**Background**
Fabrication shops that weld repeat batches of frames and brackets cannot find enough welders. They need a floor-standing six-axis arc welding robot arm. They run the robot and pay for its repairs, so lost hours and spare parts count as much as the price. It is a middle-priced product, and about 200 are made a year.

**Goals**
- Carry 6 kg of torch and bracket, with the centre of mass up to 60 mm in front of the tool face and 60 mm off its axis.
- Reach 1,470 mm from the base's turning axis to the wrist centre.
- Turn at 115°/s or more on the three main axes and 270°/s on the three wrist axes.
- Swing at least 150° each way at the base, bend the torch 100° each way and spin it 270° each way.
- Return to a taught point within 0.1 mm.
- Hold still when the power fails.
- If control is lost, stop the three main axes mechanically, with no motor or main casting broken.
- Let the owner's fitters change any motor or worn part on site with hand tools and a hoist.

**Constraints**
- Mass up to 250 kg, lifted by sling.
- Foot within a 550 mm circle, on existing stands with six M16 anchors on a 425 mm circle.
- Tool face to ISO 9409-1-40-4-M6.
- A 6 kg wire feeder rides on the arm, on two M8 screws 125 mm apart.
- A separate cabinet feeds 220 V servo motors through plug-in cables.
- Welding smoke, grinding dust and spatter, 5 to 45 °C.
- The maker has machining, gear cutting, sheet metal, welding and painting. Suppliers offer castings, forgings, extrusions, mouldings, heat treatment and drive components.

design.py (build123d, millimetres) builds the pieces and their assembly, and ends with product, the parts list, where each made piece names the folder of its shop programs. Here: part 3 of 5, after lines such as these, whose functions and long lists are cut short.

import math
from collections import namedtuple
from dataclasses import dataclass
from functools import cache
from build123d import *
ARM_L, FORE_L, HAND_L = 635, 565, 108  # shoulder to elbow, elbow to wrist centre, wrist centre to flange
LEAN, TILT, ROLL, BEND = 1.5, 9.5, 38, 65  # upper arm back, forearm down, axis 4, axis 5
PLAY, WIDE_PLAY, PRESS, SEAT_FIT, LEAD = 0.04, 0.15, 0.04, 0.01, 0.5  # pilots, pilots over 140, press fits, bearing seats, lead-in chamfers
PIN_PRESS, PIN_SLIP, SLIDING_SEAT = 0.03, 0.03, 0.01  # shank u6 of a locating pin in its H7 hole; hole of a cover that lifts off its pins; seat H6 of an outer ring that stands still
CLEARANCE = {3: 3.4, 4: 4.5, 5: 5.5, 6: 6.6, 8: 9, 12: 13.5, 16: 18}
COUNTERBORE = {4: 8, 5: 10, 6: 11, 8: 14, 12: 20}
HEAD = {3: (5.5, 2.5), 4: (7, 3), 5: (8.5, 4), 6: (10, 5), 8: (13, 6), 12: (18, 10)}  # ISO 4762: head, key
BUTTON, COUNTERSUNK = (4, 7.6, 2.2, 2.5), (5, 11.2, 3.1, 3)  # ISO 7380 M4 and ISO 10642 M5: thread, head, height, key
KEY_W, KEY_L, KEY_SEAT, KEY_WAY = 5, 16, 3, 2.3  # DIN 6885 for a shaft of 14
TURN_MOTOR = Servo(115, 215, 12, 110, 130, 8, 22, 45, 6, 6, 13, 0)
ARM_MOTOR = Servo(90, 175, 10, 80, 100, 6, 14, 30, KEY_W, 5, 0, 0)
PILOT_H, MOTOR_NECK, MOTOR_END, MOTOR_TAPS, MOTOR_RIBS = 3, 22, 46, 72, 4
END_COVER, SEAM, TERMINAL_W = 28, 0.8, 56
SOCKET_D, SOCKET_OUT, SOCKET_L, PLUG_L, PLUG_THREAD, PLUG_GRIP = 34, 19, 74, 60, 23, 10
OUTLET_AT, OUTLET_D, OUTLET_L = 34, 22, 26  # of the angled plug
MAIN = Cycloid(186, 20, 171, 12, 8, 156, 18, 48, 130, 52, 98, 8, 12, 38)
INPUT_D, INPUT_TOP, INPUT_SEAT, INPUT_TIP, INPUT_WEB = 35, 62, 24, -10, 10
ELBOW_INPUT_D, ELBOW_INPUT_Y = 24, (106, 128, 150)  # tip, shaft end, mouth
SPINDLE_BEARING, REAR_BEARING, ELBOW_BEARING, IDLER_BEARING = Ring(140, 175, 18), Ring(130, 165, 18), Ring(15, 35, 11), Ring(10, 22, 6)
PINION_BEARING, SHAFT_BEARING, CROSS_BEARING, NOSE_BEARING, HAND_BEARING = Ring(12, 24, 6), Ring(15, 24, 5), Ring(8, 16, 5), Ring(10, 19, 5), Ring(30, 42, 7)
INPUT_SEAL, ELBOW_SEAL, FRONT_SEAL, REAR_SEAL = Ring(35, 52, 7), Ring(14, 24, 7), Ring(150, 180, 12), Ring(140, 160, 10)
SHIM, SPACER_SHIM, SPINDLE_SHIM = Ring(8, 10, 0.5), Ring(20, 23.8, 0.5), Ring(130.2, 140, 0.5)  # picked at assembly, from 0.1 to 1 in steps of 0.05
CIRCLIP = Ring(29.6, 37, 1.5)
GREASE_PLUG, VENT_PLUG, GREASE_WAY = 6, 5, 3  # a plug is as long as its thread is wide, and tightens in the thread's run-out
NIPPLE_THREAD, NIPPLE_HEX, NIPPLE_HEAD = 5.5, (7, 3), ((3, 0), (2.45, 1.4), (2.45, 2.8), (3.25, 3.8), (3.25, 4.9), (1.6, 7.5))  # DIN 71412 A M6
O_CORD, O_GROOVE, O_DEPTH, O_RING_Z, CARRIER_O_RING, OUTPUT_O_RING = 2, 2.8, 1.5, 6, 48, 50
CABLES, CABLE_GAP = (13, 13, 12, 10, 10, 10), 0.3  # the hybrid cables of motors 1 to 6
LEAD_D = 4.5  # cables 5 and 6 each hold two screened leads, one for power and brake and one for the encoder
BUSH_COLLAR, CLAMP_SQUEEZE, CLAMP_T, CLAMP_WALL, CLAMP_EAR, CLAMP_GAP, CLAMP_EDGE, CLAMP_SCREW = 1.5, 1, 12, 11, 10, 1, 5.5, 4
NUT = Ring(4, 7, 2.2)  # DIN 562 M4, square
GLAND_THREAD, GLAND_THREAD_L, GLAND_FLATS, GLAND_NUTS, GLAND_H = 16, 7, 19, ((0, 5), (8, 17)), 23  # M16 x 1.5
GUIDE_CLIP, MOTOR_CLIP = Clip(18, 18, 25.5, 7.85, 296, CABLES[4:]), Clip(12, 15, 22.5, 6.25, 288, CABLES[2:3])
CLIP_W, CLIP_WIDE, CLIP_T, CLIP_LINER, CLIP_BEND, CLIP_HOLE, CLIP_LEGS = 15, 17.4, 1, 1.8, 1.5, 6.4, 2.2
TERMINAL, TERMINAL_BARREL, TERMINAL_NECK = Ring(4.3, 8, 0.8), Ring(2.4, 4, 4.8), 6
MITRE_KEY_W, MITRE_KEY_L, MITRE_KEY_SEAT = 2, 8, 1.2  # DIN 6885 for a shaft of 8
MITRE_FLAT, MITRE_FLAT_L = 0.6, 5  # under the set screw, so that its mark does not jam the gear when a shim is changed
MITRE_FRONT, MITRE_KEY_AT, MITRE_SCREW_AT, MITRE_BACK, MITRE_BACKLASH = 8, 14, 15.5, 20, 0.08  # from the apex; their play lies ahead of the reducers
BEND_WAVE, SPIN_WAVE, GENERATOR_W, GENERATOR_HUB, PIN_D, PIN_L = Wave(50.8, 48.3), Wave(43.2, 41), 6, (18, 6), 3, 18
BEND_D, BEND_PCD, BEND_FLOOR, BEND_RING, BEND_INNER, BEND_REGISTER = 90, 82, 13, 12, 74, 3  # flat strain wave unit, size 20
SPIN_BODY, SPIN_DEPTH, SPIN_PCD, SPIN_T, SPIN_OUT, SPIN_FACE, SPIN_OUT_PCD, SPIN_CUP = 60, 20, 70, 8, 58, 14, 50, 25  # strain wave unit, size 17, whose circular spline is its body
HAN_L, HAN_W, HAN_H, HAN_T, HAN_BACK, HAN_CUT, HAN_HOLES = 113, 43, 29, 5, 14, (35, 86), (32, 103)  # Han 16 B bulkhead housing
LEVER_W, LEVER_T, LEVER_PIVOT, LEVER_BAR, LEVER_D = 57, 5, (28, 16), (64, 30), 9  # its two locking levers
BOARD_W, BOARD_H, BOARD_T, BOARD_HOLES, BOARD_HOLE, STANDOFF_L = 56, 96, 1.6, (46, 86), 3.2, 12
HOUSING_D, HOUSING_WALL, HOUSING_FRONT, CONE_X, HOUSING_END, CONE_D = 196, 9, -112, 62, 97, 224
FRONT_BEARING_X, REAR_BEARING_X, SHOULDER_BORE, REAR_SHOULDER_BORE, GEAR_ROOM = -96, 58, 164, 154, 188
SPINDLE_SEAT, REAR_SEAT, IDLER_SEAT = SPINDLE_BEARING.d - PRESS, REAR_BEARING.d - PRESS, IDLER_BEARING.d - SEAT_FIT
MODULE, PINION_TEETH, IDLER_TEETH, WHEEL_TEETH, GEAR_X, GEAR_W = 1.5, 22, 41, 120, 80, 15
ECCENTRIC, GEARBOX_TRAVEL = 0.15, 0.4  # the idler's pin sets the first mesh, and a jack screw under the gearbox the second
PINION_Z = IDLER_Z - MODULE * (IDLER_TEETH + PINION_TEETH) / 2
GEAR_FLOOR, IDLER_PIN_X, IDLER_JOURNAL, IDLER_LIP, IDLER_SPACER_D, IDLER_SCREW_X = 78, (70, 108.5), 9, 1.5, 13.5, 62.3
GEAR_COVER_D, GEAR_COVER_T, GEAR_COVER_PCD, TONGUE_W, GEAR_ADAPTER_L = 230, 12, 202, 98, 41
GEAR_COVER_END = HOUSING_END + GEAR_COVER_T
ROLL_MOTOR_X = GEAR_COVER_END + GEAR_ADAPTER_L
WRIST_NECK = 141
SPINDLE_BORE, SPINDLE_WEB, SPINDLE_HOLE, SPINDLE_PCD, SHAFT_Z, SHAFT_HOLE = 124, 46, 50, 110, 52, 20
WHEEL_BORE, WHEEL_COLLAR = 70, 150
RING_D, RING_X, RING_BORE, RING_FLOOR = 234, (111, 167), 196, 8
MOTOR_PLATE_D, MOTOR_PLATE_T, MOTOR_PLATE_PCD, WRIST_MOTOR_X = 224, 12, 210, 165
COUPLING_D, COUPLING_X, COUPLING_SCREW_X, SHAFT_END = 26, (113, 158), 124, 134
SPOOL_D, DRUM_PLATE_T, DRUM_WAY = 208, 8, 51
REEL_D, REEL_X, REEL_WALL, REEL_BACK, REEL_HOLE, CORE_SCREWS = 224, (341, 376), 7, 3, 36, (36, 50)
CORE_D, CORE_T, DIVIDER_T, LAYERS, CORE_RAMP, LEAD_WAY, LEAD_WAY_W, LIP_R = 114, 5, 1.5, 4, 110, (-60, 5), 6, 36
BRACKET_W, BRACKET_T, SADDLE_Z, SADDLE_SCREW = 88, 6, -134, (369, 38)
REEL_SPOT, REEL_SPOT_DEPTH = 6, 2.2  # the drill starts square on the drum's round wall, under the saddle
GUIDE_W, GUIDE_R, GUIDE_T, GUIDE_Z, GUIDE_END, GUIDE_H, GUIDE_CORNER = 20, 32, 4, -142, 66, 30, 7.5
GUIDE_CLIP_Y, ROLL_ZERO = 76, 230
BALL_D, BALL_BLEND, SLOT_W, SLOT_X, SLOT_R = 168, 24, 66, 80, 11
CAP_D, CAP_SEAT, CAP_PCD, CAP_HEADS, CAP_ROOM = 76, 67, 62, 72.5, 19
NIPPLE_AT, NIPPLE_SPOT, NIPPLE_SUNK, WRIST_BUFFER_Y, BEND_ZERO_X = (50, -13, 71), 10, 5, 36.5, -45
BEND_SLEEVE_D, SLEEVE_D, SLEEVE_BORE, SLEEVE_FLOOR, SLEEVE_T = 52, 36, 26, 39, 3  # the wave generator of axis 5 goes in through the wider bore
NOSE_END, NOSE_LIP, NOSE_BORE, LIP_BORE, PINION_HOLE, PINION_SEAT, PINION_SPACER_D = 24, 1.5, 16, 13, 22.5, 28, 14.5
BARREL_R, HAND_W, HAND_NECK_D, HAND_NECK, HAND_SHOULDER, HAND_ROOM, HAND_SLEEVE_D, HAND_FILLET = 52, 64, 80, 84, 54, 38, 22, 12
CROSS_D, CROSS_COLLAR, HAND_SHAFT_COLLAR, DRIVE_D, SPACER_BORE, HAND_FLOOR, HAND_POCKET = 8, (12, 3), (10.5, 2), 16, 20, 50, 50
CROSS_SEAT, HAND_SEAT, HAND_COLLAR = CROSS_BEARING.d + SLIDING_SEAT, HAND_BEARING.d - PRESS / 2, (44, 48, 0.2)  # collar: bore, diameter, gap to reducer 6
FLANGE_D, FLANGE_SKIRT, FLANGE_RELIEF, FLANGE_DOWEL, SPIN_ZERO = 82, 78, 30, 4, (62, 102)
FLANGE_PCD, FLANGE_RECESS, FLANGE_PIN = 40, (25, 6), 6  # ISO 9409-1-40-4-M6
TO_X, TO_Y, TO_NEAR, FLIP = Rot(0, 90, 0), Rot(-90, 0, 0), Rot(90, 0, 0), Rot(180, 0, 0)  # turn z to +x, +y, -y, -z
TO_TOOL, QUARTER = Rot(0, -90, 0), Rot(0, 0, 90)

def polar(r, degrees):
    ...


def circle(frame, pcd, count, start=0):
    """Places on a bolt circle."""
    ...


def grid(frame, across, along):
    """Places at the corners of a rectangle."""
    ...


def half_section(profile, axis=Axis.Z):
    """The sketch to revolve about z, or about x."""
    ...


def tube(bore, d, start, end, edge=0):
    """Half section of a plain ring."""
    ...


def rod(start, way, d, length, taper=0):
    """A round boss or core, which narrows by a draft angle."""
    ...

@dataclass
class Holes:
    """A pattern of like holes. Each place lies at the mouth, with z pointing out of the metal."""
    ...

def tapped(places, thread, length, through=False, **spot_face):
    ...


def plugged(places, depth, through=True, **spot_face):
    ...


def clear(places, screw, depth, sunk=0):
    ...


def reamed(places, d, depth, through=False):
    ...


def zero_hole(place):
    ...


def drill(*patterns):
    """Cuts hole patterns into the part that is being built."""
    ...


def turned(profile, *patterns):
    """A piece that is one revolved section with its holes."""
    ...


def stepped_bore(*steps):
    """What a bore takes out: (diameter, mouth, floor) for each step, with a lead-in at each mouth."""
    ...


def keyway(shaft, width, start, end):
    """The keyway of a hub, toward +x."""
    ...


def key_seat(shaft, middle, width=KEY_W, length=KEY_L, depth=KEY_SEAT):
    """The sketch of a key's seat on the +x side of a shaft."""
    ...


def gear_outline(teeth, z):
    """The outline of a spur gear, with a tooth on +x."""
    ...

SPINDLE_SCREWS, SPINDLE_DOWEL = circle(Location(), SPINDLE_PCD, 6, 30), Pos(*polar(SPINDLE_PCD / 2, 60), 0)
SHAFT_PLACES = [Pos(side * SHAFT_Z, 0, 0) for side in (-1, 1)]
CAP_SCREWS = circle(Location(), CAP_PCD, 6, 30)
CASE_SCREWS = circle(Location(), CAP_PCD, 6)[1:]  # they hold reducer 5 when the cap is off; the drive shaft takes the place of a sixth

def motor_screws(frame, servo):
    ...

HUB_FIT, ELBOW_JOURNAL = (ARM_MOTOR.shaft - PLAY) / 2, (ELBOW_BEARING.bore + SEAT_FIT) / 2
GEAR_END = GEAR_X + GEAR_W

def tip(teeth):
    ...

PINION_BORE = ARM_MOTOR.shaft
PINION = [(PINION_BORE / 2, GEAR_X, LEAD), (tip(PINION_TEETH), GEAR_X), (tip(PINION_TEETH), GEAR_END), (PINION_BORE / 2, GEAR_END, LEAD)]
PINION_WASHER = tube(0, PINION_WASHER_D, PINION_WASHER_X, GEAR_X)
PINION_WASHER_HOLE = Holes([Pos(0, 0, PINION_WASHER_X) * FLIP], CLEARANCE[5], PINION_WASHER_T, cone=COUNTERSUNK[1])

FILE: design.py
IDLER = [(IDLER_BEARING.d / 2 - 2, GEAR_X), (tip(IDLER_TEETH), GEAR_X), (tip(IDLER_TEETH), GEAR_END), (IDLER_SEAT / 2, GEAR_END, LEAD),
         (IDLER_SEAT / 2, GEAR_X + IDLER_LIP), (IDLER_BEARING.d / 2 - 2, GEAR_X + IDLER_LIP)]
IDLER_SPACER_L = GEAR_X + IDLER_LIP - GEAR_FLOOR
IDLER_SPACER = tube(IDLER_JOURNAL + 0.1, IDLER_SPACER_D, 0, IDLER_SPACER_L)
IDLER_PIN_SEAT = (GEAR_X + IDLER_LIP, HOUSING_END - IDLER_SPACER_L)
IDLER_PIN = [(0, IDLER_PIN_X[0]), ((IDLER_BEARING.bore - SLIDING_SEAT) / 2, IDLER_PIN_X[0], LEAD), ((IDLER_BEARING.bore - SLIDING_SEAT) / 2, GEAR_FLOOR), (IDLER_SPACER_D / 2, GEAR_FLOOR),
             (IDLER_SPACER_D / 2, IDLER_PIN_SEAT[0]), ((IDLER_JOURNAL - SLIDING_SEAT) / 2, IDLER_PIN_SEAT[0]), ((IDLER_JOURNAL - SLIDING_SEAT) / 2, IDLER_PIN_X[1], LEAD), (0, IDLER_PIN_X[1])]
IDLER_PIN_TAP, IDLER_PIN_SLOT = tapped([Pos(0, 0, IDLER_PIN_X[0]) * FLIP], 5, 10), (1.5, 2)
COLLAR_FACE = REAR_BEARING_X + REAR_BEARING.width + SPINDLE_SHIM.width  # the shim sets the preload of the two bearings
REGISTER, WHEEL_NOSE = REAR_BEARING.bore + PLAY, SPINDLE_SHIM.d + 2
WHEEL = [(WHEEL_BORE / 2, GEAR_X), (REGISTER / 2, GEAR_X), (REGISTER / 2, COLLAR_FACE, LEAD), (WHEEL_NOSE / 2, COLLAR_FACE),
         (WHEEL_NOSE / 2, GEAR_X), (tip(WHEEL_TEETH), GEAR_X), (tip(WHEEL_TEETH), GEAR_END), (REAR_SEAL.bore / 2, GEAR_END), (REAR_SEAL.bore / 2, RING_X[0], 1.5),
         (WHEEL_BORE / 2, RING_X[0], LEAD)]
WHEEL_FACE, WHEEL_T = Pos(0, 0, RING_X[0]), RING_X[0] - GEAR_X
WHEEL_HOLES = [clear([WHEEL_FACE * p for p in SPINDLE_SCREWS], 6, WHEEL_T), reamed([WHEEL_FACE * SPINDLE_DOWEL], 6, WHEEL_T, True),
               Holes([WHEEL_FACE * p for p in SHAFT_PLACES], SHAFT_HOLE, WHEEL_T)]


def spur_gear(blank, teeth, *patterns, keyed=False):
    with BuildPart() as gear:
        revolve(half_section(blank), Axis.Z)
        revolve(half_section(tube(2 * tip(teeth) - 5 * MODULE, 2 * tip(teeth) + 2, GEAR_X, GEAR_END)), Axis.Z, mode=Mode.SUBTRACT)
        core = Wire.make_circle(tip(teeth) - 3 * MODULE, Plane.XY.offset(GEAR_X))
        extrude(Face(gear_outline(teeth, GEAR_X), [core]), amount=GEAR_W, dir=(0, 0, 1))
        if keyed:
            add(keyway(PINION_BORE, KEY_W, GEAR_X, GEAR_END), mode=Mode.SUBTRACT)
        drill(*patterns)
    return gear.part


def make_roll_pinion():
    return spur_gear(PINION, PINION_TEETH, keyed=True)


def make_pinion_washer():
    """The pinion slides on by hand, and a screw in the shaft's end holds it against the gearbox's shoulder."""
    return turned(PINION_WASHER, PINION_WASHER_HOLE)


def make_idler_gear():
    return spur_gear(IDLER, IDLER_TEETH)


def make_roll_gear():
    return spur_gear(WHEEL, WHEEL_TEETH, *WHEEL_HOLES)


def make_idler_pin():
    """It is turned by its slot until the idler has 0.015 of play at the roll gear's tightest place, and locked by a screw from the front"""
    with BuildPart() as pin:
        revolve(half_section(IDLER_PIN), Axis.Z)
        add(rod((0, -ECCENTRIC, IDLER_PIN_SEAT[0]), (0, 0, 1), IDLER_BEARING.bore + SEAT_FIT / 2, IDLER_PIN_SEAT[1] - IDLER_PIN_SEAT[0]))
        with BuildSketch(Plane.XY.offset(IDLER_PIN_X[1])):
            Rectangle(IDLER_SPACER_D, IDLER_PIN_SLOT[0])
        extrude(amount=-IDLER_PIN_SLOT[1], mode=Mode.SUBTRACT)
        drill(IDLER_PIN_TAP)
    return pin.part


def make_idler_spacer():
    return turned(IDLER_SPACER)


# ================================================================ motor cluster, in the same frame
RING_INSIDE, MOTOR_PLATE_X = RING_X[0] + RING_FLOOR, WRIST_MOTOR_X - MOTOR_PLATE_T
RING = [(WHEEL_BORE / 2 - 5, RING_X[0] - 3), ((WHEEL_BORE - PLAY) / 2, RING_X[0] - 3, LEAD), ((WHEEL_BORE - PLAY) / 2, RING_X[0]), (RING_D / 2, RING_X[0], 1), (RING_D / 2, RING_X[1], 1),
        (MOTOR_PLATE_D / 2, RING_X[1], LEAD), (MOTOR_PLATE_D / 2, MOTOR_PLATE_X), (RING_BORE / 2, MOTOR_PLATE_X), (RING_BORE / 2, RING_INSIDE, 2), (WHEEL_BORE / 2 - 5, RING_INSIDE)]
PLATE_SCREWS, PLATE_DOWEL = circle(Location(), MOTOR_PLATE_PCD, 6), Pos(0, MOTOR_PLATE_PCD / 2, 0)
RING_SCREW_HOLES = clear([Pos(0, 0, RING_INSIDE) * p for p in SPINDLE_SCREWS], 6, RING_FLOOR)
RING_HOLES = [RING_SCREW_HOLES, reamed([Pos(0, 0, RING_INSIDE) * SPINDLE_DOWEL], 6, RING_FLOOR, True), Holes([Pos(0, 0, RING_INSIDE) * p for p in SHAFT_PLACES], COUPLING_D + 2, RING_FLOOR),
              tapped([Pos(0, 0, MOTOR_PLATE_X) * p for p in PLATE_SCREWS], 5, 11), reamed([Pos(0, 0, MOTOR_PLATE_X) * PLATE_DOWEL], 5, 9),
              zero_hole(Rot(0, 0, ROLL_ZERO) * Pos(RING_D / 2, 0, RING_INSIDE - 2) * TO_X)]


def make_front_ring():
    return turned(RING, *RING_HOLES)


MOTOR_FACE = Pos(0, 0, WRIST_MOTOR_X)
MOTOR_PLATE = tube(0, MOTOR_PLATE_D - WIDE_PLAY, MOTOR_PLATE_X, WRIST_MOTOR_X, LEAD)
MOTOR_PLATE_SCREWS = clear([MOTOR_FACE * p for p in PLATE_SCREWS], 5, MOTOR_PLATE_T, 5.5)

MOTOR_PLATE_HOLES = [MOTOR_PLATE_SCREWS, reamed([MOTOR_FACE * PLATE_DOWEL], 5, MOTOR_PLATE_T, True), reamed([MOTOR_FACE * p for p in SHAFT_PLACES], ARM_MOTOR.pilot, MOTOR_PLATE_T, True),
                     tapped([p for place in SHAFT_PLACES for p in motor_screws(MOTOR_FACE * place, ARM_MOTOR)], ARM_MOTOR.screw, MOTOR_PLATE_T, True)]


def make_motor_plate():
    return turned(MOTOR_PLATE, *MOTOR_PLATE_HOLES)


COUPLING = tube(ARM_MOTOR.shaft, COUPLING_D, *COUPLING_X, LEAD)
COUPLING_TAP = tapped([Pos(0, COUPLING_D / 2, COUPLING_SCREW_X) * TO_Y], 5, COUPLING_D / 2 - KEY_W, True)


def make_coupling():
    with BuildPart() as coupling:
        revolve(half_section(COUPLING), Axis.Z)
        add(keyway(ARM_MOTOR.shaft, KEY_W, *COUPLING_X), mode=Mode.SUBTRACT)
        drill(COUPLING_TAP)
    return coupling.part


# Plate, cores, dividers and cover make a spool that turns with the forearm, inside the standing drum. Between the guide and the glands the cables of
# motors 5 and 6 are without their outer jackets, and each of their four leads lies in a layer of its own like a clock's spring
DRUM_PLATE_X = WRIST_MOTOR_X + ARM_MOTOR.length
SPOOL_X = DRUM_PLATE_X + DRUM_PLATE_T
CORE_X = [SPOOL_X + DIVIDER_T + k * (CORE_T + DIVIDER_T) for k in range(LAYERS)]
SPOOL_SCREWS = grid(Rot(0, 0, -ROLL), *CORE_SCREWS)
DRUM_PLATE_HOLES = clear([p for place in SHAFT_PLACES for p in circle(Pos(0, 0, DRUM_PLATE_T) * place, MOTOR_TAPS, 4)], 4, DRUM_PLATE_T, 5)
GLAND_TAPS = tapped(circle(Location(FLIP), 2 * DRUM_WAY, 2, 90), GLAND_THREAD, DRUM_PLATE_T, True)
CORE_TAPS = tapped([Pos(0, 0, DRUM_PLATE_T) * p for p in SPOOL_SCREWS], 5, DRUM_PLATE_T, True)


def make_drum_plate():
    return turned(tube(0, SPOOL_D, 0, DRUM_PLATE_T), DRUM_PLATE_HOLES, GLAND_TAPS, CORE_TAPS)


def spool_holes(ways=True):
    """The middle hole, the screw holes, and the two curved ways in which the leads turn from the glands into their layers."""
    with BuildSketch() as holes:
        Circle(REEL_HOLE / 2)
        with Locations(*SPOOL_SCREWS):
            Circle(CLEARANCE[5] / 2)
        for gland in (90, 270) if ways else ():
            SlotArc(Edge.make_circle(DRUM_WAY, start_angle=gland + LEAD_WAY[0], end_angle=gland + LEAD_WAY[1]), LEAD_WAY_W)
    return holes.sketch


def spool_disc(ways):
    with BuildSketch() as disc:
        Circle(SPOOL_D / 2)
        add(spool_holes(ways), mode=Mode.SUBTRACT)
    return disc.sketch


def core_blank():
    """A snail: its lead comes out of the step and climbs the ramp without a kink."""
    r, low, step = CORE_D / 2, DRUM_WAY - LEAD_WAY_W / 2, 90 + LEAD_WAY[0]
    with BuildSketch() as blank:
        with BuildLine():
            rim = CenterArc((0, 0), r, step, 360 - CORE_RAMP)
            TangentArc(rim @ 1, polar(low, step), tangent=rim % 1)
            Line(polar(low, step), rim @ 0)
        make_face()
        add(spool_holes(), mode=Mode.SUBTRACT)
    return blank.sketch


def flat_piece(blank, thickness):
    with BuildPart() as piece:
        extrude(blank, amount=thickness, dir=(0, 0, 1))
    return piece.part


def make_drum_core():
    return flat_piece(core_blank(), CORE_T)


def make_drum_divider():
    return flat_piece(spool_disc(True), DIVIDER_T)


def make_drum_cover():
    return flat_piece(spool_disc(False), REEL_BACK)


REEL_BORE = REEL_D - 2 * REEL_WALL
REEL = tube(REEL_BORE, REEL_D, *REEL_X, LEAD)
LIP_ANGLE = math.degrees(math.asin((LIP_R + LEAD_D / 2) / (REEL_BORE / 2 + LIP_R)))
LIP_AT = polar(REEL_BORE / 2 + LIP_R - 0.1, LIP_ANGLE)
SADDLE_SCREWS = [Pos(0, side * SADDLE_SCREW[1], SADDLE_SCREW[0]) * TO_X for side in (-1, 1)]
REEL_TAPS = tapped([p * Pos(0, 0, math.sqrt((REEL_D / 2) ** 2 - SADDLE_SCREW[1] ** 2) + 1) for p in SADDLE_SCREWS], 5, REEL_WALL + 3, True, sink=REEL_SPOT, sunk=REEL_SPOT_DEPTH)


def make_cable_drum():
    """A ring that is open over the saddle. The leads come in over its round lip."""
    with BuildPart() as drum:
        revolve(half_section(REEL), Axis.Z)
        with BuildSketch(Plane.XY.offset(REEL_X[0])):
            Polygon((0, -GUIDE_W / 2), (LIP_AT[0], -GUIDE_W / 2), LIP_AT, (0, 0), align=None)
            with Locations(LIP_AT):
                Circle(LIP_R, mode=Mode.SUBTRACT)
        extrude(amount=REEL_X[1] - REEL_X[0], mode=Mode.SUBTRACT)
        drill(REEL_TAPS)
    return drum.part


BRACKET_X = ROLL_MOTOR_X + ARM_MOTOR.length
BRACKET_HOLES = clear(circle(Pos(-PINION_Z, 0, BRACKET_X + BRACKET_T), MOTOR_TAPS, 4), 4, BRACKET_T)
GUIDE_TAP = tapped([Pos(GUIDE_R - GUIDE_Z + GUIDE_CLIP.screw_x, GUIDE_CLIP_Y, BRACKET_X + BRACKET_T)], 6, BRACKET_T, True)
SADDLE_HOLES = clear([p * Pos(0, 0, -SADDLE_Z) for p in SADDLE_SCREWS], 5, REEL_WALL + 2 - SADDLE_Z - REEL_D / 2)


def guide(width, start):
    """A band along the cables' way: down from the drum, and round to the far side."""
    with BuildSketch() as band:
        with BuildLine():
            way = FilletPolyline((start, 0), (GUIDE_R - GUIDE_Z, 0), (GUIDE_R - GUIDE_Z, GUIDE_END), radius=GUIDE_R)
        trace(line_width=width)
    return band.sketch


def bracket_levels():
    """The bracket's three outlines with their heights: foot, cable guides and saddle."""
    channel, walls = guide(GUIDE_W, REEL_D / 4), guide(GUIDE_W + 2 * GUIDE_T, REEL_D / 2)
    with BuildSketch() as saddle:
        Rectangle(-SADDLE_Z, BRACKET_W, align=(Align.MIN, Align.CENTER))
        Circle(REEL_D / 2, mode=Mode.SUBTRACT)
    with BuildSketch() as guides:
        add([saddle.sketch, walls])
        Circle(REEL_D / 2, mode=Mode.SUBTRACT)
        fillet([v for v in guides.vertices() if abs(v.X + SADDLE_Z) < 0.1 and abs(v.Y) < BRACKET_W / 4], GUIDE_CORNER)
    with BuildSketch() as foot:
        add(guides.sketch)
        with Locations((-PINION_Z, 0)):
            RectangleRounded(BRACKET_W, BRACKET_W, 4)
        with Locations((GUIDE_R - GUIDE_Z - GUIDE_W / 2 - GUIDE_T, 0)):
            RectangleRounded(2 * GUIDE_W, GUIDE_CLIP_Y + CLIP_WIDE / 2, 4, align=(Align.MIN, Align.MIN))
        fillet([v for v in foot.vertices() if abs(v.Y - BRACKET_W / 2) < 0.1 and abs(v.X + GUIDE_Z - GUIDE_R) < 1.5 * GUIDE_W], GUIDE_CORNER)
    return [(foot.sketch, BRACKET_T), (guides.sketch - channel, BRACKET_T + GUIDE_H), (saddle.sketch - channel, REEL_X[1] - BRACKET_X)]


def make_drum_bracket():
    levels = bracket_levels()
    with BuildPart() as bracket:
        for sketch, height in levels:
            extrude(Pos(0, 0, BRACKET_X) * sketch, amount=height, dir=(0, 0, 1))
        drill(BRACKET_HOLES, GUIDE_TAP, SADDLE_HOLES)
    return bracket.part


# ================================================================ wrist shafts, from the apex of their mitre gears
# Each gear slides on a key, against a shim that sets its distance from the apex, so both gears of each mesh are set apart from all the others.
def pin_hole(z):
    return reamed([Pos(0, CROSS_D / 2, z) * TO_Y], PIN_D, CROSS_D, True)


def mitre_seat(apex):
    return key_seat(CROSS_D, apex + MITRE_KEY_AT, MITRE_KEY_W, MITRE_KEY_L, MITRE_KEY_SEAT)


def mitre_shaft(section, apexes, *patterns):
    with BuildPart() as shaft:
        revolve(half_section(section), Axis.Z)
        for apex in apexes:
            extrude(mitre_seat(apex), amount=MITRE_KEY_W, mode=Mode.SUBTRACT)
        with Locations(*[(0, CROSS_D - MITRE_FLAT, apex + MITRE_SCREW_AT) for apex in apexes]):
            Box(CROSS_D, CROSS_D, MITRE_FLAT_L, mode=Mode.SUBTRACT)
        drill(*patterns)
    return shaft.part


CROSS_FIT, NOSE_FIT = (CROSS_D + SEAT_FIT / 2) / 2, (NOSE_BEARING.bore + SEAT_FIT / 2) / 2  # j5: the small bearings keep their clearance
SHIM_BACK = MITRE_BACK + SHIM.width
DRIVE_END, DRIVE_KEY = FORE_L + SHAFT_END, FORE_L + SHAFT_END - KEY_L / 2 - 2
DRIVE_STEP, DRIVE_SEAT, DRIVE_SEAT_END = PINION_SEAT + PINION_BEARING.width, SHAFT_BEARING.bore + SEAT_FIT, WRIST_NECK + 3
DRIVE_SHAFT = [(0, MITRE_FRONT), (CROSS_FIT, MITRE_FRONT, LEAD), (CROSS_FIT, PINION_SEAT + 0.2), ((PINION_BEARING.bore + SEAT_FIT) / 2, PINION_SEAT + 0.2, 0.3),
               ((PINION_BEARING.bore + SEAT_FIT) / 2, DRIVE_STEP), (DRIVE_SEAT / 2, DRIVE_STEP, 0.3), (DRIVE_SEAT / 2, DRIVE_SEAT_END), (DRIVE_D / 2, DRIVE_SEAT_END),
               (DRIVE_D / 2, FORE_L + COUPLING_X[0] - 3), (HUB_FIT, FORE_L + COUPLING_X[0] - 1), (HUB_FIT, DRIVE_END, LEAD), (0, DRIVE_END)]
PINION_SPACER = tube(CROSS_D + 0.1, PINION_SPACER_D, SHIM_BACK, PINION_SEAT)


def make_drive_shaft():
    with BuildPart() as shaft:
        add(mitre_shaft(DRIVE_SHAFT, [0]))
        extrude(key_seat(ARM_MOTOR.shaft, DRIVE_KEY), amount=KEY_W, mode=Mode.SUBTRACT)
    return shaft.part


def make_pinion_spacer():
    return turned(PINION_SPACER)


SPACER_END, SPACER_R = WRIST_NECK - SHAFT_BEARING.width - SPACER_SHIM.width, PINION_BEARING.d / 2 - 0.1  # its shim brings the second bearing flush with the joint face
BEARING_SPACER = [(SPACER_BORE / 2, DRIVE_STEP), (SPACER_R, DRIVE_STEP, 0.3), (SPACER_R, SPACER_END, 0.3), (SPACER_BORE / 2, SPACER_END)]
SPACER_GROOVE = (SPACER_R - 0.8, NIPPLE_AT[0] - 3, NIPPLE_AT[0] + 3)  # leads the grease round to the hole
SPACER_HOLE = Holes([Pos(SPACER_R, 0, NIPPLE_AT[0]) * TO_X], GREASE_WAY, 3)


def make_bearing_spacer():
    with BuildPart() as spacer:
        revolve(half_section(BEARING_SPACER), Axis.Z)
        revolve(half_section(tube(2 * SPACER_GROOVE[0], PINION_BEARING.d, *SPACER_GROOVE[1:])), Axis.Z, mode=Mode.SUBTRACT)
        drill(SPACER_HOLE)
    return spacer.part


BEND_WAVE_END, SPIN_BACK = SLOT_W / 2 - BEND_REGISTER - LEAD, HAND_NECK - SPIN_DEPTH
BEND_PIN, SPIN_PIN = BEND_WAVE_END - GENERATOR_W - GENERATOR_HUB[1] / 2, SPIN_BACK - GENERATOR_HUB[1] / 2
NOSE_ENDS, NOSE_SEAT = [BEND_WAVE_END + 1, NOSE_END], NOSE_BEARING.d + SLIDING_SEAT
CROSS_SHOULDER, CAP_BEARING = SHAFT_Z + MITRE_FRONT - SHIM.width, SHAFT_Z + SHIM_BACK  # the shim on this shoulder sets the gear, and the one behind the gear takes up the end float
CROSS_END = CAP_BEARING + CROSS_BEARING.width


def cross_section(start, shoulder, nose_end):
    """A shaft along axis 5, from its inner end."""
    step, (collar, collar_l) = nose_end + NOSE_LIP + NOSE_BEARING.width, CROSS_COLLAR
    return [(0, start), (CROSS_FIT, start, LEAD), (CROSS_FIT, shoulder), (NOSE_FIT, shoulder, 0.3), (NOSE_FIT, step), (collar / 2, step), (collar / 2, step + collar_l),
            (NOSE_FIT, step + collar_l), (NOSE_FIT, CROSS_SHOULDER), (CROSS_FIT, CROSS_SHOULDER), (CROSS_FIT, CROSS_END, LEAD), (0, CROSS_END)]


BEND_SHAFT, CROSS_SHAFT = cross_section(BEND_PIN - GENERATOR_HUB[1], BEND_WAVE_END, NOSE_ENDS[0]), cross_section(MITRE_FRONT, SHIM_BACK, NOSE_ENDS[1])
HAND_BEARINGS = (SHIM_BACK, HAND_FLOOR + 2 - CROSS_BEARING.width)
HAND_STEP, HAND_SHAFT_END = HAND_BEARINGS[1] + CROSS_BEARING.width, SPIN_BACK + GENERATOR_W
HAND_SHAFT = [(0, MITRE_FRONT), (CROSS_FIT, MITRE_FRONT, LEAD), (CROSS_FIT, HAND_STEP), (HAND_SHAFT_COLLAR[0] / 2, HAND_STEP), (HAND_SHAFT_COLLAR[0] / 2, HAND_STEP + HAND_SHAFT_COLLAR[1]),
              (CROSS_FIT, HAND_STEP + HAND_SHAFT_COLLAR[1]), (CROSS_FIT, HAND_SHAFT_END, LEAD), (0, HAND_SHAFT_END)]


def make_bend_shaft():
    return mitre_shaft(BEND_SHAFT, [SHAFT_Z], pin_hole(BEND_PIN))


def make_cross_shaft():
    return mitre_shaft(CROSS_SHAFT, [0, SHAFT_Z])


def make_hand_shaft():
    return mitre_shaft(HAND_SHAFT, [0], pin_hole(SPIN_PIN))


SLEEVE_TOP = CAP_SEAT + SLEEVE_T


def sleeve_section(d, nose_end, *nose):
    return [(NOSE_BORE / 2, nose_end), *nose, ((d - PLAY) / 2, CAP_SEAT), (CAP_D / 2, CAP_SEAT), (CAP_D / 2, SLEEVE_TOP), (SLEEVE_BORE / 2, SLEEVE_TOP, LEAD),
            (SLEEVE_BORE / 2, SLEEVE_FLOOR), (NOSE_SEAT / 2, SLEEVE_FLOOR, LEAD), (NOSE_SEAT / 2, nose_end + NOSE_LIP), (NOSE_BORE / 2, nose_end + NOSE_LIP)]


def sleeve_window(d):
    return Holes([Pos(d / 2, 0, SHAFT_Z) * TO_X], PINION_HOLE, d / 2 - 4)


BEND_SLEEVE = sleeve_section(BEND_SLEEVE_D, NOSE_ENDS[0], ((BEND_SLEEVE_D - PLAY) / 2, NOSE_ENDS[0], LEAD))
SLEEVE = sleeve_section(SLEEVE_D, NOSE_END, ((HAND_BEARING.bore + SEAT_FIT) / 2, NOSE_END, LEAD), ((HAND_BEARING.bore + SEAT_FIT) / 2, SLOT_W / 2 + LEAD), ((SLEEVE_D - PLAY) / 2, SLOT_W / 2 + LEAD, LEAD))
SLEEVE_HOLES, BEND_SLEEVE_HOLES = [clear([Pos(0, 0, SLEEVE_TOP) * p for p in screws], 4, SLEEVE_T) for screws in (CAP_SCREWS, CAP_SCREWS + CASE_SCREWS)]


def make_bend_sleeve():
    """Its end centres the circular spline of reducer 5."""
    return turned(BEND_SLEEVE, BEND_SLEEVE_HOLES, sleeve_window(BEND_SLEEVE_D))


def make_bevel_sleeve():
    return turned(SLEEVE, SLEEVE_HOLES, sleeve_window(SLEEVE_D))


CAP_RIM = math.sqrt((BALL_D / 2) ** 2 - (CAP_D / 2) ** 2)
CAP = [(0, CROSS_END + 1), (LIP_BORE / 2, CROSS_END + 1), (LIP_BORE / 2, CROSS_END), (CROSS_SEAT / 2, CROSS_END), (CROSS_SEAT / 2, CAP_BEARING - 1, LEAD), (CAP_ROOM / 2, CAP_BEARING - 1),
       (CAP_ROOM / 2, CAP_SEAT), ((SLEEVE_BORE - PLAY) / 2, CAP_SEAT, LEAD), ((SLEEVE_BORE - PLAY) / 2, SLEEVE_TOP), (CAP_D / 2, SLEEVE_TOP), (CAP_D / 2, BALL_D / 2), (0, BALL_D / 2)]
CAP_HOLES = clear([Pos(0, 0, BALL_D / 2 - 4) * p for p in CAP_SCREWS], 4, BALL_D / 2 - 4 - SLEEVE_TOP, BALL_D / 2 - 4 - CAP_HEADS)
CAP_POCKETS = Holes(circle(Pos(0, 0, SLEEVE_TOP) * FLIP, CAP_PCD, 6), COUNTERBORE[4], 4.5)  # over the heads of the screws of reducer 5
CAP_VENT = tapped([Pos(0, 0, BALL_D / 2)], VENT_PLUG, BALL_D / 2 - CROSS_END - 1, True)


def make_cheek_cap():
    """Its dome goes on from the ball of the fork. Old grease comes out at its middle, where a screw also jacks it off."""
    with BuildPart() as cap:
        revolve(half_section(CAP), Axis.Z)
        Sphere(BALL_D / 2, mode=Mode.INTERSECT)
        drill(CAP_HOLES, CAP_POCKETS, CAP_VENT)
    return cap.part


# ================================================================ hand and tool flange
BEND_SCREWS = circle(Location(), BEND_PCD, 8, 22.5)
SPIN_SCREWS = [Pos(*polar(SPIN_PCD / 2, side + a), 0) for side in (90, 270) for a in (-45, 0, 45)]
BEND_TAPS = tapped([Pos(0, 0, BEND_FLOOR) * p for p in BEND_SCREWS], 4, 10)
SPIN_TAPS = tapped([TO_TOOL * Pos(0, 0, HAND_NECK) * p for p in SPIN_SCREWS], 4, 10)
HAND_PORTS = plugged([Rot(0, 0, a) * Pos(BARREL_R, 0, 0) * TO_X for a in (-45, 45)], BARREL_R - HAND_ROOM / 2 + 0.5)  # grease for the mitre gears in the hand, in and out
HAND_MARKS = [zero_hole(Pos(BEND_ZERO_X, 0, -HAND_W / 2) * FLIP), zero_hole(TO_TOOL * Pos(0, HAND_NECK_D / 2, SPIN_ZERO[0]) * TO_Y)]  # axes 5 and 6


def hand_outline():
    with BuildSketch() as plan:
        Circle(BARREL_R)
        Rectangle(HAND_NECK, HAND_NECK_D, align=(Align.MAX, Align.CENTER))
        fillet(plan.vertices().filter_by_position(Axis.X, -BARREL_R, -1), HAND_FILLET)
    return plan.sketch


def make_hand():
    with BuildPart() as hand:
        extrude(hand_outline(), amount=HAND_W / 2, both=True)
        revolve(half_section(tube(HAND_NECK_D, 2 * HAND_NECK_D, -HAND_NECK, -HAND_SHOULDER), Axis.X), Axis.X, mode=Mode.SUBTRACT)
        add(stepped_bore((BEND_D, HAND_W / 2, BEND_FLOOR)), mode=Mode.SUBTRACT)
        add(stepped_bore((HAND_SEAT, HAND_W / 2, HAND_W / 2 - HAND_BEARING.width)).moved(FLIP), mode=Mode.SUBTRACT)
        Cylinder(HAND_ROOM / 2, HAND_W, mode=Mode.SUBTRACT)
        add(stepped_bore((SPIN_BODY, HAND_NECK, SPIN_BACK - LEAD), (HAND_POCKET, SPIN_BACK - LEAD, HAND_FLOOR), (HAND_SLEEVE_D, HAND_FLOOR, 0)).moved(TO_TOOL), mode=Mode.SUBTRACT)
        drill(BEND_TAPS, SPIN_TAPS, HAND_PORTS, *HAND_MARKS)
    return hand.part


HAND_SLEEVE_END = HAND_NECK - SPIN_DEPTH - HAND_COLLAR[2]
HAND_SLEEVE = [(CROSS_SEAT / 2, HAND_BEARINGS[0], 0.3), ((HAND_SLEEVE_D + PRESS / 2) / 2, HAND_BEARINGS[0], LEAD), ((HAND_SLEEVE_D + PRESS / 2) / 2, HAND_FLOOR), (HAND_COLLAR[1] / 2, HAND_FLOOR),
               (HAND_COLLAR[1] / 2, HAND_SLEEVE_END), (HAND_COLLAR[0] / 2, HAND_SLEEVE_END), (HAND_COLLAR[0] / 2, HAND_STEP), (CROSS_SEAT / 2, HAND_STEP, 0.3),
               (CROSS_SEAT / 2, HAND_BEARINGS[1]), (LIP_BORE / 2, HAND_BEARINGS[1]), (LIP_BORE / 2, HAND_BEARINGS[0] + CROSS_BEARING.width),
               (CROSS_SEAT / 2, HAND_BEARINGS[0] + CROSS_BEARING.width)]


def make_hand_sleeve():
    """Reducer 6 lies over its collar, so the thrust of the mitre gears cannot push it out."""
    return turned(HAND_SLEEVE)


FLANGE_SEAT, SKIRT_END = HAND_NECK + SPIN_FACE, HAND_NECK + SPIN_T + 1
FLANGE = [(0, FLANGE_SEAT + LEAD), (FLANGE_RELIEF / 2, FLANGE_SEAT + LEAD), (FLANGE_RELIEF / 2, FLANGE_SEAT), (SPIN_OUT / 2, FLANGE_SEAT), (SPIN_OUT / 2, FLANGE_SEAT - 1.5, 0.3),
          (FLANGE_SKIRT / 2, FLANGE_SEAT - 1.5), (FLANGE_SKIRT / 2, SKIRT_END), (FLANGE_D / 2, SKIRT_END, LEAD), (FLANGE_D / 2, HAND_L, 1), (FLANGE_RECESS[0] / 2, HAND_L, LEAD),
          (FLANGE_RECESS[0] / 2, HAND_L - FLANGE_RECESS[1]), (0, HAND_L - FLANGE_RECESS[1])]
FLANGE_SCREWS, FLANGE_DOWEL_AT, TOOL_FACE = circle(Location(), SPIN_OUT_PCD, 8, 22.5), Pos(-SPIN_OUT_PCD / 2, 0, 0), Pos(0, 0, HAND_L)
FLANGE_SCREW_HOLES = clear([TOOL_FACE * p for p in FLANGE_SCREWS], 4, HAND_L - FLANGE_SEAT, 5)
FLANGE_HOLES = [FLANGE_SCREW_HOLES, tapped(circle(TOOL_FACE, FLANGE_PCD, 4, 45), 6, HAND_L - FLANGE_SEAT, True),
                reamed(circle(TOOL_FACE, FLANGE_PCD, 1), FLANGE_PIN, HAND_L - FLANGE_SEAT, True), reamed([TOOL_FACE * FLANGE_DOWEL_AT], FLANGE_DOWEL, HAND_L - FLANGE_SEAT, True)]
FLANGE_MARK = zero_hole(Pos(0, FLANGE_D / 2, SPIN_ZERO[1]) * TO_Y)


def make_tool_flange():
    return turned(FLANGE, *FLANGE_HOLES, FLANGE_MARK)


# ================================================================ bought: fasteners, bearings and seals
@cache
def make_cap_screw(d, length):
    head, key = HEAD[d]
    with BuildPart() as screw:
        revolve(half_section([(0, -length), (d / 2, -length, 0.07 * d), (d / 2, 0), (head / 2, 0), (head / 2, d, 0.08 * d), (0, d)]), Axis.Z)
        with BuildSketch(Plane.XY.offset(d)):
            RegularPolygon(key / 2, 6, major_radius=False)
        extrude(amount=-0.55 * d, mode=Mode.SUBTRACT)
    return screw.part


@cache
def make_button_screw(length):
    d, head, height, key = BUTTON
    with BuildPart() as screw:
        with BuildSketch(Plane.XZ):
            with BuildLine():
                Polyline((key * 0.7, height), (0, height), (0, -length), (d / 2, -length), (d / 2, 0), (head / 2, 0), (head / 2, 0.4))
                RadiusArc((head / 2, 0.4), (key * 0.7, height), -head / 2)
            make_face()
        revolve(axis=Axis.Z)
        with BuildSketch(Plane.XY.offset(height)):
            RegularPolygon(key / 2, 6, major_radius=False)
        extrude(amount=-0.6 * height, mode=Mode.SUBTRACT)
    return screw.part


def make_countersunk_screw(length):
    d, head, height, key = COUNTERSUNK
    with BuildPart() as screw:
        revolve(half_section([(0, -length), (d / 2, -length, LEAD), (d / 2, -height), (head / 2, 0), (0, 0)]), Axis.Z)
        with BuildSketch():
            RegularPolygon(key / 2, 6, major_radius=False)
        extrude(amount=-0.7 * height, mode=Mode.SUBTRACT)
    return screw.part


def make_grease_nipple():
    flats, height = NIPPLE_HEX
    with BuildPart() as nipple:
        revolve(half_section([(0, -NIPPLE_THREAD), (GREASE_PLUG / 2, -NIPPLE_THREAD, LEAD), *[(r, height + z) for r, z in NIPPLE_HEAD], (0, height + NIPPLE_HEAD[-1][1])]), Axis.Z)
        with BuildSketch():
            RegularPolygon(flats / 2, 6, major_radius=False)
        extrude(amount=height)
        drill(Holes([Pos(0, 0, -NIPPLE_THREAD) * FLIP], 2.5, NIPPLE_THREAD + height))
    return nipple.part


@cache
def make_set_screw(d, length):
    with BuildPart() as screw:
        revolve(half_section(tube(0, d, -length, 0, LEAD)), Axis.Z)
        with BuildSketch():
            RegularPolygon(d / 4, 6, major_radius=False)
        extrude(amount=-length / 2, mode=Mode.SUBTRACT)
    return screw.part


@cache
def make_dowel(d, length):
    return turned(tube(0, d, 0, length, 0.1 * d))


@cache
def make_diamond_pin(d, length):
    """Its shank is pressed in; the free half bears on two lands only, so it takes up an error of distance of 0.08 along x."""
    shank, head, land, lead = (d + PIN_PRESS) / 2, (d - PLAY) / 2, 0.12 * d, 0.1 * d
    with BuildPart() as pin:
        revolve(half_section([(0, 0), (shank, 0, lead), (shank, length / 2 - lead), (head, length / 2 - lead), (head, length, lead), (0, length)]), Axis.Z)
        with BuildSketch(Plane.XY.offset(length / 2)):
            Circle(d)
            Polygon((0.35 * d, 0), (land, d / 2), (-land, d / 2), (-0.35 * d, 0), (-land, -d / 2), (land, -d / 2), align=None, mode=Mode.SUBTRACT)
        extrude(amount=length / 2, mode=Mode.SUBTRACT)
    return pin.part


@cache
def make_spring_pin():
    with BuildPart() as pin:
        revolve(half_section([(0.3 * PIN_D, 0), (PIN_D / 2, 0, 0.3), (PIN_D / 2, PIN_L, 0.3), (0.3 * PIN_D, PIN_L)]), Axis.Z)
        Box(PIN_D, 0.1 * PIN_D, PIN_L, align=(Align.MIN, Align.CENTER, Align.MIN), mode=Mode.SUBTRACT)
    return pin.part


def bundle(cables):
    """Where cables of these diameters lie round the middle of their bundle: radius and angle."""
    radius = (sum(cables) / len(cables) + CABLE_GAP) / 2 / math.sin(math.pi / len(cables)) if cables[1:] else 0
    return [(radius, 90 + 360 * (sum(cables[:k]) + (d - cables[0]) / 2) / sum(cables)) for k, d in enumerate(cables)]


@cache
def make_cable_bush(size):
    """Its head stands on z = 0, as large as it is before the clamp squeezes it, and its sleeve lines the wall."""
    r = size.hole / 2
    return turned([(0, -size.length), (r, -size.length, 1), (r, 0), (r + BUSH_COLLAR, 0), (r + BUSH_COLLAR, CLAMP_T), (0, CLAMP_T)],
                  *[Holes([Pos(*polar(*place), CLAMP_T)], d, size.length + CLAMP_T) for place, d in zip(bundle(size.cables), size.cables)])


def make_cable_gland():
    with BuildPart() as gland:
        revolve(half_section([(0, -GLAND_THREAD_L), (GLAND_THREAD / 2, -GLAND_THREAD_L, LEAD), (GLAND_THREAD / 2, GLAND_H, 2), (0, GLAND_H)]), Axis.Z)
        for start, end in GLAND_NUTS:
            with BuildSketch(Plane.XY.offset(start)):
                RegularPolygon(GLAND_FLATS / 2, 6, major_radius=False)
            extrude(amount=end - start)
        drill(Holes([Pos(0, 0, GLAND_H)], CABLES[4], GLAND_H + GLAND_THREAD_L))
    return gland.part


def make_nut():
    with BuildPart() as nut:
        with BuildSketch():
            Rectangle(NUT.d, NUT.d)
            Circle(NUT.bore / 2, mode=Mode.SUBTRACT)
        extrude(amount=NUT.width)
    return nut.part


def clip_middle(size):
    """From the screw's foot to the cables, which run along x."""
    return Pos(0, -size.screw_x, size.d / 2 + CLIP_LINER + CLIP_T) * TO_X


@cache
def make_clip_band(size):
    r, b = size.d / 2 + CLIP_LINER + CLIP_T / 2, CLIP_BEND + CLIP_T / 2  # to the middle of the band: the loop, and the upper leg's bend
    middle, upper = r + CLIP_T / 2, CLIP_LEGS - CLIP_T / 2
    fall = math.degrees(math.asin((middle - upper - b) / (r + b)))
    bend_x = polar(r + b, fall)[0]
    with BuildPart() as band:
        with BuildLine(Plane.XZ) as path:
            Line((size.end, CLIP_T / 2), (0, CLIP_T / 2))
            CenterArc((0, middle), r, -90, -270 - fall)
            CenterArc((bend_x, upper + b), b, 180 - fall, 90 + fall)
            Line((bend_x, upper), (size.end, upper))
        with BuildSketch(Plane(origin=(size.end, 0, CLIP_T / 2), x_dir=(0, 1, 0), z_dir=(-1, 0, 0))):
            Rectangle(CLIP_W, CLIP_T)
        sweep(path=path.line)
        drill(Holes([Pos(size.screw_x, 0, CLIP_LEGS)], CLIP_HOLE, CLIP_LEGS))
        fillet(band.edges().filter_by(Axis.Z).group_by(Axis.X)[-1], 0.4 * CLIP_W)
    return band.part


@cache
def make_clip_liner(size):
    with BuildPart() as liner:
        with BuildSketch(Plane.YZ) as channel:  # grips the band's edges
            with Locations((0, (CLIP_T + CLIP_LINER - 0.8) / 2)):
                Rectangle(CLIP_WIDE, CLIP_T + CLIP_LINER + 0.8)
            with Locations((0, CLIP_T / 2)):
                Rectangle(CLIP_W + 0.1, CLIP_T + 0.1, mode=Mode.SUBTRACT)
            with Locations((0, -0.5)):
                Rectangle(CLIP_W - 4, 1.2, mode=Mode.SUBTRACT)
        extrude(amount=size.run)
        revolve(channel.sketch, axis=Axis((0, 0, size.d / 2 + CLIP_LINER + CLIP_T), (0, 1, 0)), revolution_arc=size.arc)
        split(bisect_by=Plane.XY)
    return liner.part


def make_ring_terminal():
    with BuildPart() as terminal:
        with BuildSketch():
            Circle(TERMINAL.d / 2)
            Rectangle(TERMINAL_NECK + 1, TERMINAL_BARREL.bore, align=(Align.MIN, Align.CENTER))
            Circle(TERMINAL.bore / 2, mode=Mode.SUBTRACT)
        extrude(amount=TERMINAL.width)
        with BuildSketch(Plane.YZ.offset(TERMINAL_NECK)):
            with Locations((0, TERMINAL_BARREL.d / 2 + 0.1)):
                Circle(TERMINAL_BARREL.d / 2)
                Circle(TERMINAL_BARREL.bore / 2, mode=Mode.SUBTRACT)
        extrude(amount=TERMINAL_BARREL.width)
    return terminal.part


@cache
def make_washer(size):
    return turned(tube(size.bore, size.d, 0, size.width))


def make_toothed_washer(size):
    with BuildPart() as washer:
        with BuildSketch():
            Circle(size.d / 2)
            Circle(size.bore / 2, mode=Mode.SUBTRACT)
            with PolarLocations(size.d / 2, 11):
                Rectangle(size.d / 4, size.width, mode=Mode.SUBTRACT)
        extrude(amount=size.width)
    return washer.part


@cache
def make_key(width=KEY_W, length=KEY_L):
    with BuildPart() as key:
        with BuildSketch():
            SlotOverall(length, width)
        extrude(amount=width)
        chamfer(key.edges().group_by(Axis.Z)[-1], 0.06 * width)
    return key.part


def make_standoff():
    with BuildPart() as standoff:
        with BuildSketch():
            RegularPolygon(HEAD[3][0] / 2, 6, major_radius=False)
            Circle(3 / 2, mode=Mode.SUBTRACT)
        extrude(amount=STANDOFF_L)
    return standoff.part


def raceway(size):
    return size.bore + 0.32 * (size.d - size.bore)


@cache
def make_inner_ring(size):
    return turned(tube(size.bore, raceway(size), 0, size.width))


@cache
def make_outer_ring(size):
    return turned([(raceway(size) / 2 + 0.3, 0), (size.d / 2, 0, 0.3), (size.d / 2, size.width, 0.3), (raceway(size) / 2 + 0.3, size.width)])


@cache
def make_shaft_seal(size):
    """DIN 3760 A; the open side faces the grease, toward +z."""
    r, room, w = size.bore / 2, (size.d - size.bore) / 2, size.width
    section = ((0.93, 0), (1, 0.1), (1, 0.9), (0.93, 1), (0.72, 1), (0.72, 0.28), (0.3, 0.28), (0.3, 0.95), (0.16, 0.95), (0, 0.76), (0, 0.68), (0.16, 0.28), (0.16, 0))
    return turned([(r + a * room, b * w) for a, b in section])


@cache
def make_o_ring(bore):
    with BuildPart() as ring:
        Torus((bore + O_CORD) / 2, O_CORD / 2)
    return ring.part


def make_circlip():
    with BuildPart() as clip:
        with BuildSketch():
            Circle(CIRCLIP.d / 2)
            with Locations((0, -LEAD)):
                Circle(CIRCLIP.bore / 2 + LEAD, mode=Mode.SUBTRACT)
            with Locations(*[(side * 5.6, -CIRCLIP.bore / 2 + 0.6) for side in (-1, 1)]):
                Circle(2.6)
                Circle(1.25, mode=Mode.SUBTRACT)  # for the pliers
            Rectangle(6.6, CIRCLIP.d, align=(Align.CENTER, Align.MAX), mode=Mode.SUBTRACT)
        extrude(amount=CIRCLIP.width)
    return clip.part


@cache
def make_buffer(size):
    return turned([(0, -size.stud_l), (size.stud / 2, -size.stud_l, LEAD), (size.stud / 2, 0), (size.d / 2, 0), (size.d / 2, size.height, size.d / 20), (0, size.height)])


def make_dome_buffer(size):
    with BuildPart() as buffer:
        revolve(half_section([(0, -size.stud_l), (size.stud / 2, -size.stud_l, LEAD), (size.stud / 2, 0), (size.d / 2, 0), (size.d / 2, size.height), (0, size.height)]), Axis.Z)
        fillet(buffer.edges().sort_by(Axis.Z)[-1], size.d / 2 - 0.1)
    return buffer.part


# ================================================================ bought: servo motors, from the flange's face, with the shaft toward -z
def end_taps(servo):
    return tapped(circle(Pos(0, 0, servo.length), MOTOR_TAPS, 4), 4, 10)


def shaft_tap(servo):
    return tapped([Pos(0, 0, -servo.shaft_l) * FLIP], servo.end_screw, 3 * servo.end_screw)


def rotor_section(servo, gap=0):
    shaft, core, start, end = (servo.shaft - PRESS) / 2 + gap, servo.frame / 4 + gap, servo.flange + MOTOR_NECK - gap, servo.length - MOTOR_END + gap
    return [(0, -servo.shaft_l), (shaft, -servo.shaft_l, LEAD), (shaft, start), (core, start), (core, end), (0, end)]

@cache
def make_motor_case(servo):
    side, body, cap = servo.frame, servo.flange + MOTOR_NECK, servo.length - MOTOR_END
    corners, way = motor_screws(Location(), servo), COUNTERBORE[servo.screw]
    with BuildPart() as case:
        with BuildSketch():  # flange
            RectangleRounded(side, side, 7)
        extrude(amount=servo.flange)
        revolve(half_section([(0, -PILOT_H), ((servo.pilot - PLAY) / 2, -PILOT_H, LEAD), ((servo.pilot - PLAY) / 2, 0), (side / 2 - 5, servo.flange), (side / 2 - 5, body), (0, body)]), Axis.Z)
        with BuildSketch(Plane.XY.offset(body)):  # ribbed stator housing, with channels for the screwdriver
            Rectangle(side - 2, side - 2)
            with Locations(*[(i * side / 2, j * side / 2) for i in (-1, 1) for j in (-1, 1)]):
                channel = side - servo.pcd * math.sqrt(0.5) + way + 1
                RectangleRounded(channel, channel, way / 2, mode=Mode.SUBTRACT)
            with PolarLocations(side / 2, 4):
                with GridLocations(1, side / 8, 1, MOTOR_RIBS):
                    Rectangle(7, side / 24, mode=Mode.SUBTRACT)
        extrude(amount=cap - body)
        with BuildSketch(Plane.XY.offset(cap)):  # brake and encoder housing
            RectangleRounded(side, side, 7)
        extrude(amount=MOTOR_END - END_COVER - SEAM)
        for inset, height in ((servo.cover_step + SEAM, SEAM), (servo.cover_step, END_COVER)):  # the seam, and the end cover
            with BuildSketch(Plane.XY.offset(case.part.bounding_box().max.Z)):
                RectangleRounded(side - 2 * inset, side - 2 * inset, 7)
            extrude(amount=height)
        chamfer(case.edges().group_by(Axis.Z)[-1], 1.5)
        if servo.terminal:  # the socket's base
            with BuildSketch(Plane.YZ.offset(side / 2 + servo.terminal)):
                with Locations((0, cap + MOTOR_END / 2 - 2)):
                    RectangleRounded(TERMINAL_W, MOTOR_END - 6, 4)
            extrude(amount=-servo.terminal - servo.cover_step - SEAM)
        revolve(half_section(tube(side / 2 - 4, side / 2, servo.length - 1, servo.length)), Axis.Z, mode=Mode.SUBTRACT)
        revolve(half_section(rotor_section(servo, PLAY)), Axis.Z, mode=Mode.SUBTRACT)
        drill(clear([Pos(0, 0, servo.length) * p for p in corners], servo.screw, servo.length, servo.length - servo.flange))
        if servo is ARM_MOTOR:
            drill(end_taps(servo))
    return case.part


@cache
def make_motor_rotor(servo):
    with BuildPart() as rotor:
        revolve(half_section(rotor_section(servo)), Axis.Z)
        length = servo.shaft_l - 14
        extrude(key_seat(servo.shaft, 2 + length / 2 - servo.shaft_l, servo.key, length), amount=KEY_SEAT + 2)  # DIN 6885 A, h9 in the hub's JS9
        drill(shaft_tap(servo))
    return rotor.part


def make_motor_socket():
    """The angled M23 socket, from its foot on the motor's side at the motor's end."""
    with BuildPart() as socket:
        with Locations((SOCKET_OUT, 0, 0)):
            add(turned([(0, -SOCKET_L - PLUG_GRIP), (PLUG_THREAD / 2, -SOCKET_L - PLUG_GRIP, LEAD), (PLUG_THREAD / 2, -SOCKET_L), (SOCKET_D / 2, -SOCKET_L, 1), (SOCKET_D / 2, -10, 6), (0, -10)]))
        with BuildSketch(Plane.YZ):
            with Locations((0, -MOTOR_END / 2 - 3)):
                RectangleRounded(SOCKET_D - 4, SOCKET_D - 2, 3)
        extrude(amount=SOCKET_OUT)
    return socket.part


def make_motor_plug():
    r = SOCKET_D / 2
    return turned([(0, -PLUG_GRIP - 1), (PLUG_THREAD / 2, -PLUG_GRIP - 1), (PLUG_THREAD / 2, 0), (r, 0, 1), (r, -PLUG_L / 3, 1), (r - 2, -PLUG_L / 3), (r - 2, 14 - PLUG_L),
                   (r - 1, 14 - PLUG_L), (r - 1, -PLUG_L, 4), (0, -PLUG_L)])


def make_angled_plug():
    """Its cable leaves toward -y."""
    with BuildPart() as plug:
        add(make_motor_plug())
        add(rod((0, 0, -OUTLET_AT), (0, -1, 0), OUTLET_D, OUTLET_L))
        chamfer(plug.edges().group_by(Axis.Y)[0], 2)
    return plug.part


def make_han_socket():
    with BuildPart() as socket:
        with BuildSketch():
            RectangleRounded(HAN_W, HAN_L, 4)
        extrude(amount=HAN_T)
        with BuildSketch():
            RectangleRounded(HAN_W, HAN_CUT[1] + 7, 4)
        extrude(amount=HAN_H)
        with BuildSketch(Plane.XY.offset(HAN_H)):
            RectangleRounded(*HAN_CUT, 2)
        extrude(amount=-HAN_H / 2, mode=Mode.SUBTRACT)
        with BuildSketch():  # the insert
            RectangleRounded(HAN_CUT[0] - 1, HAN_CUT[1] - 2, 2)
        extrude(amount=-HAN_BACK)
        with BuildSketch(Plane.XY.offset(HAN_H / 2)):
            with GridLocations(6.5, 7, 4, 10):
                Circle(1.25)
        extrude(amount=10)
        for side in (-1, 1):  # locking levers
            pivot, bar = [(side * along, up) for along, up in (LEVER_PIVOT, LEVER_BAR)]
            for x in (-LEVER_W / 2, LEVER_W / 2 - LEVER_T):
                with BuildSketch(Plane.YZ.offset(x)):
                    SlotCenterPoint(((pivot[0] + bar[0]) / 2, (pivot[1] + bar[1]) / 2), bar, LEVER_D + 3)
                extrude(amount=LEVER_T)
            add([rod((-LEVER_W / 2, *place), (1, 0, 0), d, LEVER_W) for place, d in (((pivot[0], pivot[1] - 4), 4), (bar, LEVER_D))])
        drill(clear(grid(Pos(0, 0, HAN_T), *HAN_HOLES), 4, HAN_T))
    return socket.part


# ================================================================ bought: reducers, with their teeth, cranks and bearings left out
def case_holes(size):
    places = circle(Location(), size.pcd, size.screws, 15)
    return tapped(places, size.screw, size.flange_t, True) if size is MAIN else clear(places, size.screw, size.flange_t)


def output_taps(size):
    return tapped(circle(Pos(0, 0, -size.face) * FLIP, size.out_pcd, size.out_screws, 22.5 if size is MAIN else 0), size.out_screw, max(20, 2 * size.out_screw))


@cache
def make_cycloidal_case(size):
    spigot, root, bore = (size.spigot - PLAY) / 2, size.spigot / 2 - O_DEPTH, (size.out + PLAY) / 2
    groove = [(spigot, O_RING_Z - O_GROOVE / 2), (root, O_RING_Z - O_GROOVE / 2), (root, O_RING_Z + O_GROOVE / 2), (spigot, O_RING_Z + O_GROOVE / 2)]
    back = [(bore, size.up)] if size is MAIN else [(size.bore / 2 - 1, size.up), (size.bore / 2 - 1, INPUT_TIP), (bore, INPUT_TIP)]
    return turned([(bore, -size.down), (spigot, -size.down, 1), (spigot, -size.flange_t), (size.flange / 2, -size.flange_t, LEAD), (size.flange / 2, 0, LEAD),
                   (spigot, 0), *groove, (spigot, size.up, 1), *back], case_holes(size))


@cache
def make_cycloidal_output(size):
    r, top = (size.out - PLAY) / 2, size.up - 2 if size is MAIN else INPUT_TIP - 1
    return turned([(r, -size.face, LEAD), (r, top), (size.bore / 2, top, LEAD), (size.bore / 2, -size.face, LEAD)], output_taps(size))


def input_gear(d, tip_z, seat, mouth, servo, screw, web):
    """A cycloidal reducer's input gear, keyed on a shaft and held by a screw in the shaft's end."""
    with BuildPart() as gear:
        revolve(half_section([(COUNTERBORE[screw] / 2, tip_z), (d / 2 - 1, tip_z, 1), (d / 2 - 1, seat - web - 3), (d / 2, seat - web), (d / 2, mouth, LEAD), (servo.shaft / 2, mouth, LEAD),
                              (servo.shaft / 2, seat), (CLEARANCE[screw] / 2, seat), (CLEARANCE[screw] / 2, seat - web), (COUNTERBORE[screw] / 2, seat - web)]), Axis.Z)
        add(keyway(servo.shaft, servo.key, seat, mouth), mode=Mode.SUBTRACT)
    return gear.part


def make_main_input_gear():
    return input_gear(INPUT_D, INPUT_TIP, INPUT_SEAT, INPUT_TOP, TURN_MOTOR, TURN_MOTOR.end_screw, INPUT_WEB)


def make_elbow_input_gear():
    return input_gear(ELBOW_INPUT_D, *ELBOW_INPUT_Y, ARM_MOTOR, 4, INPUT_WEB)


GEARBOX_NOSE, GEARBOX_SUN, SUN_D = GEAR_END - GEAR_COVER_END, GEAR_ADAPTER_L - ARM_MOTOR.shaft_l - 3, 8
GEARBOX_END = GEARBOX_NOSE - GEAR_W + LEAD
GEARBOX_TAP = tapped([Pos(0, 0, GEARBOX_END) * FLIP], 5, 13.5)  # DIN 332 D
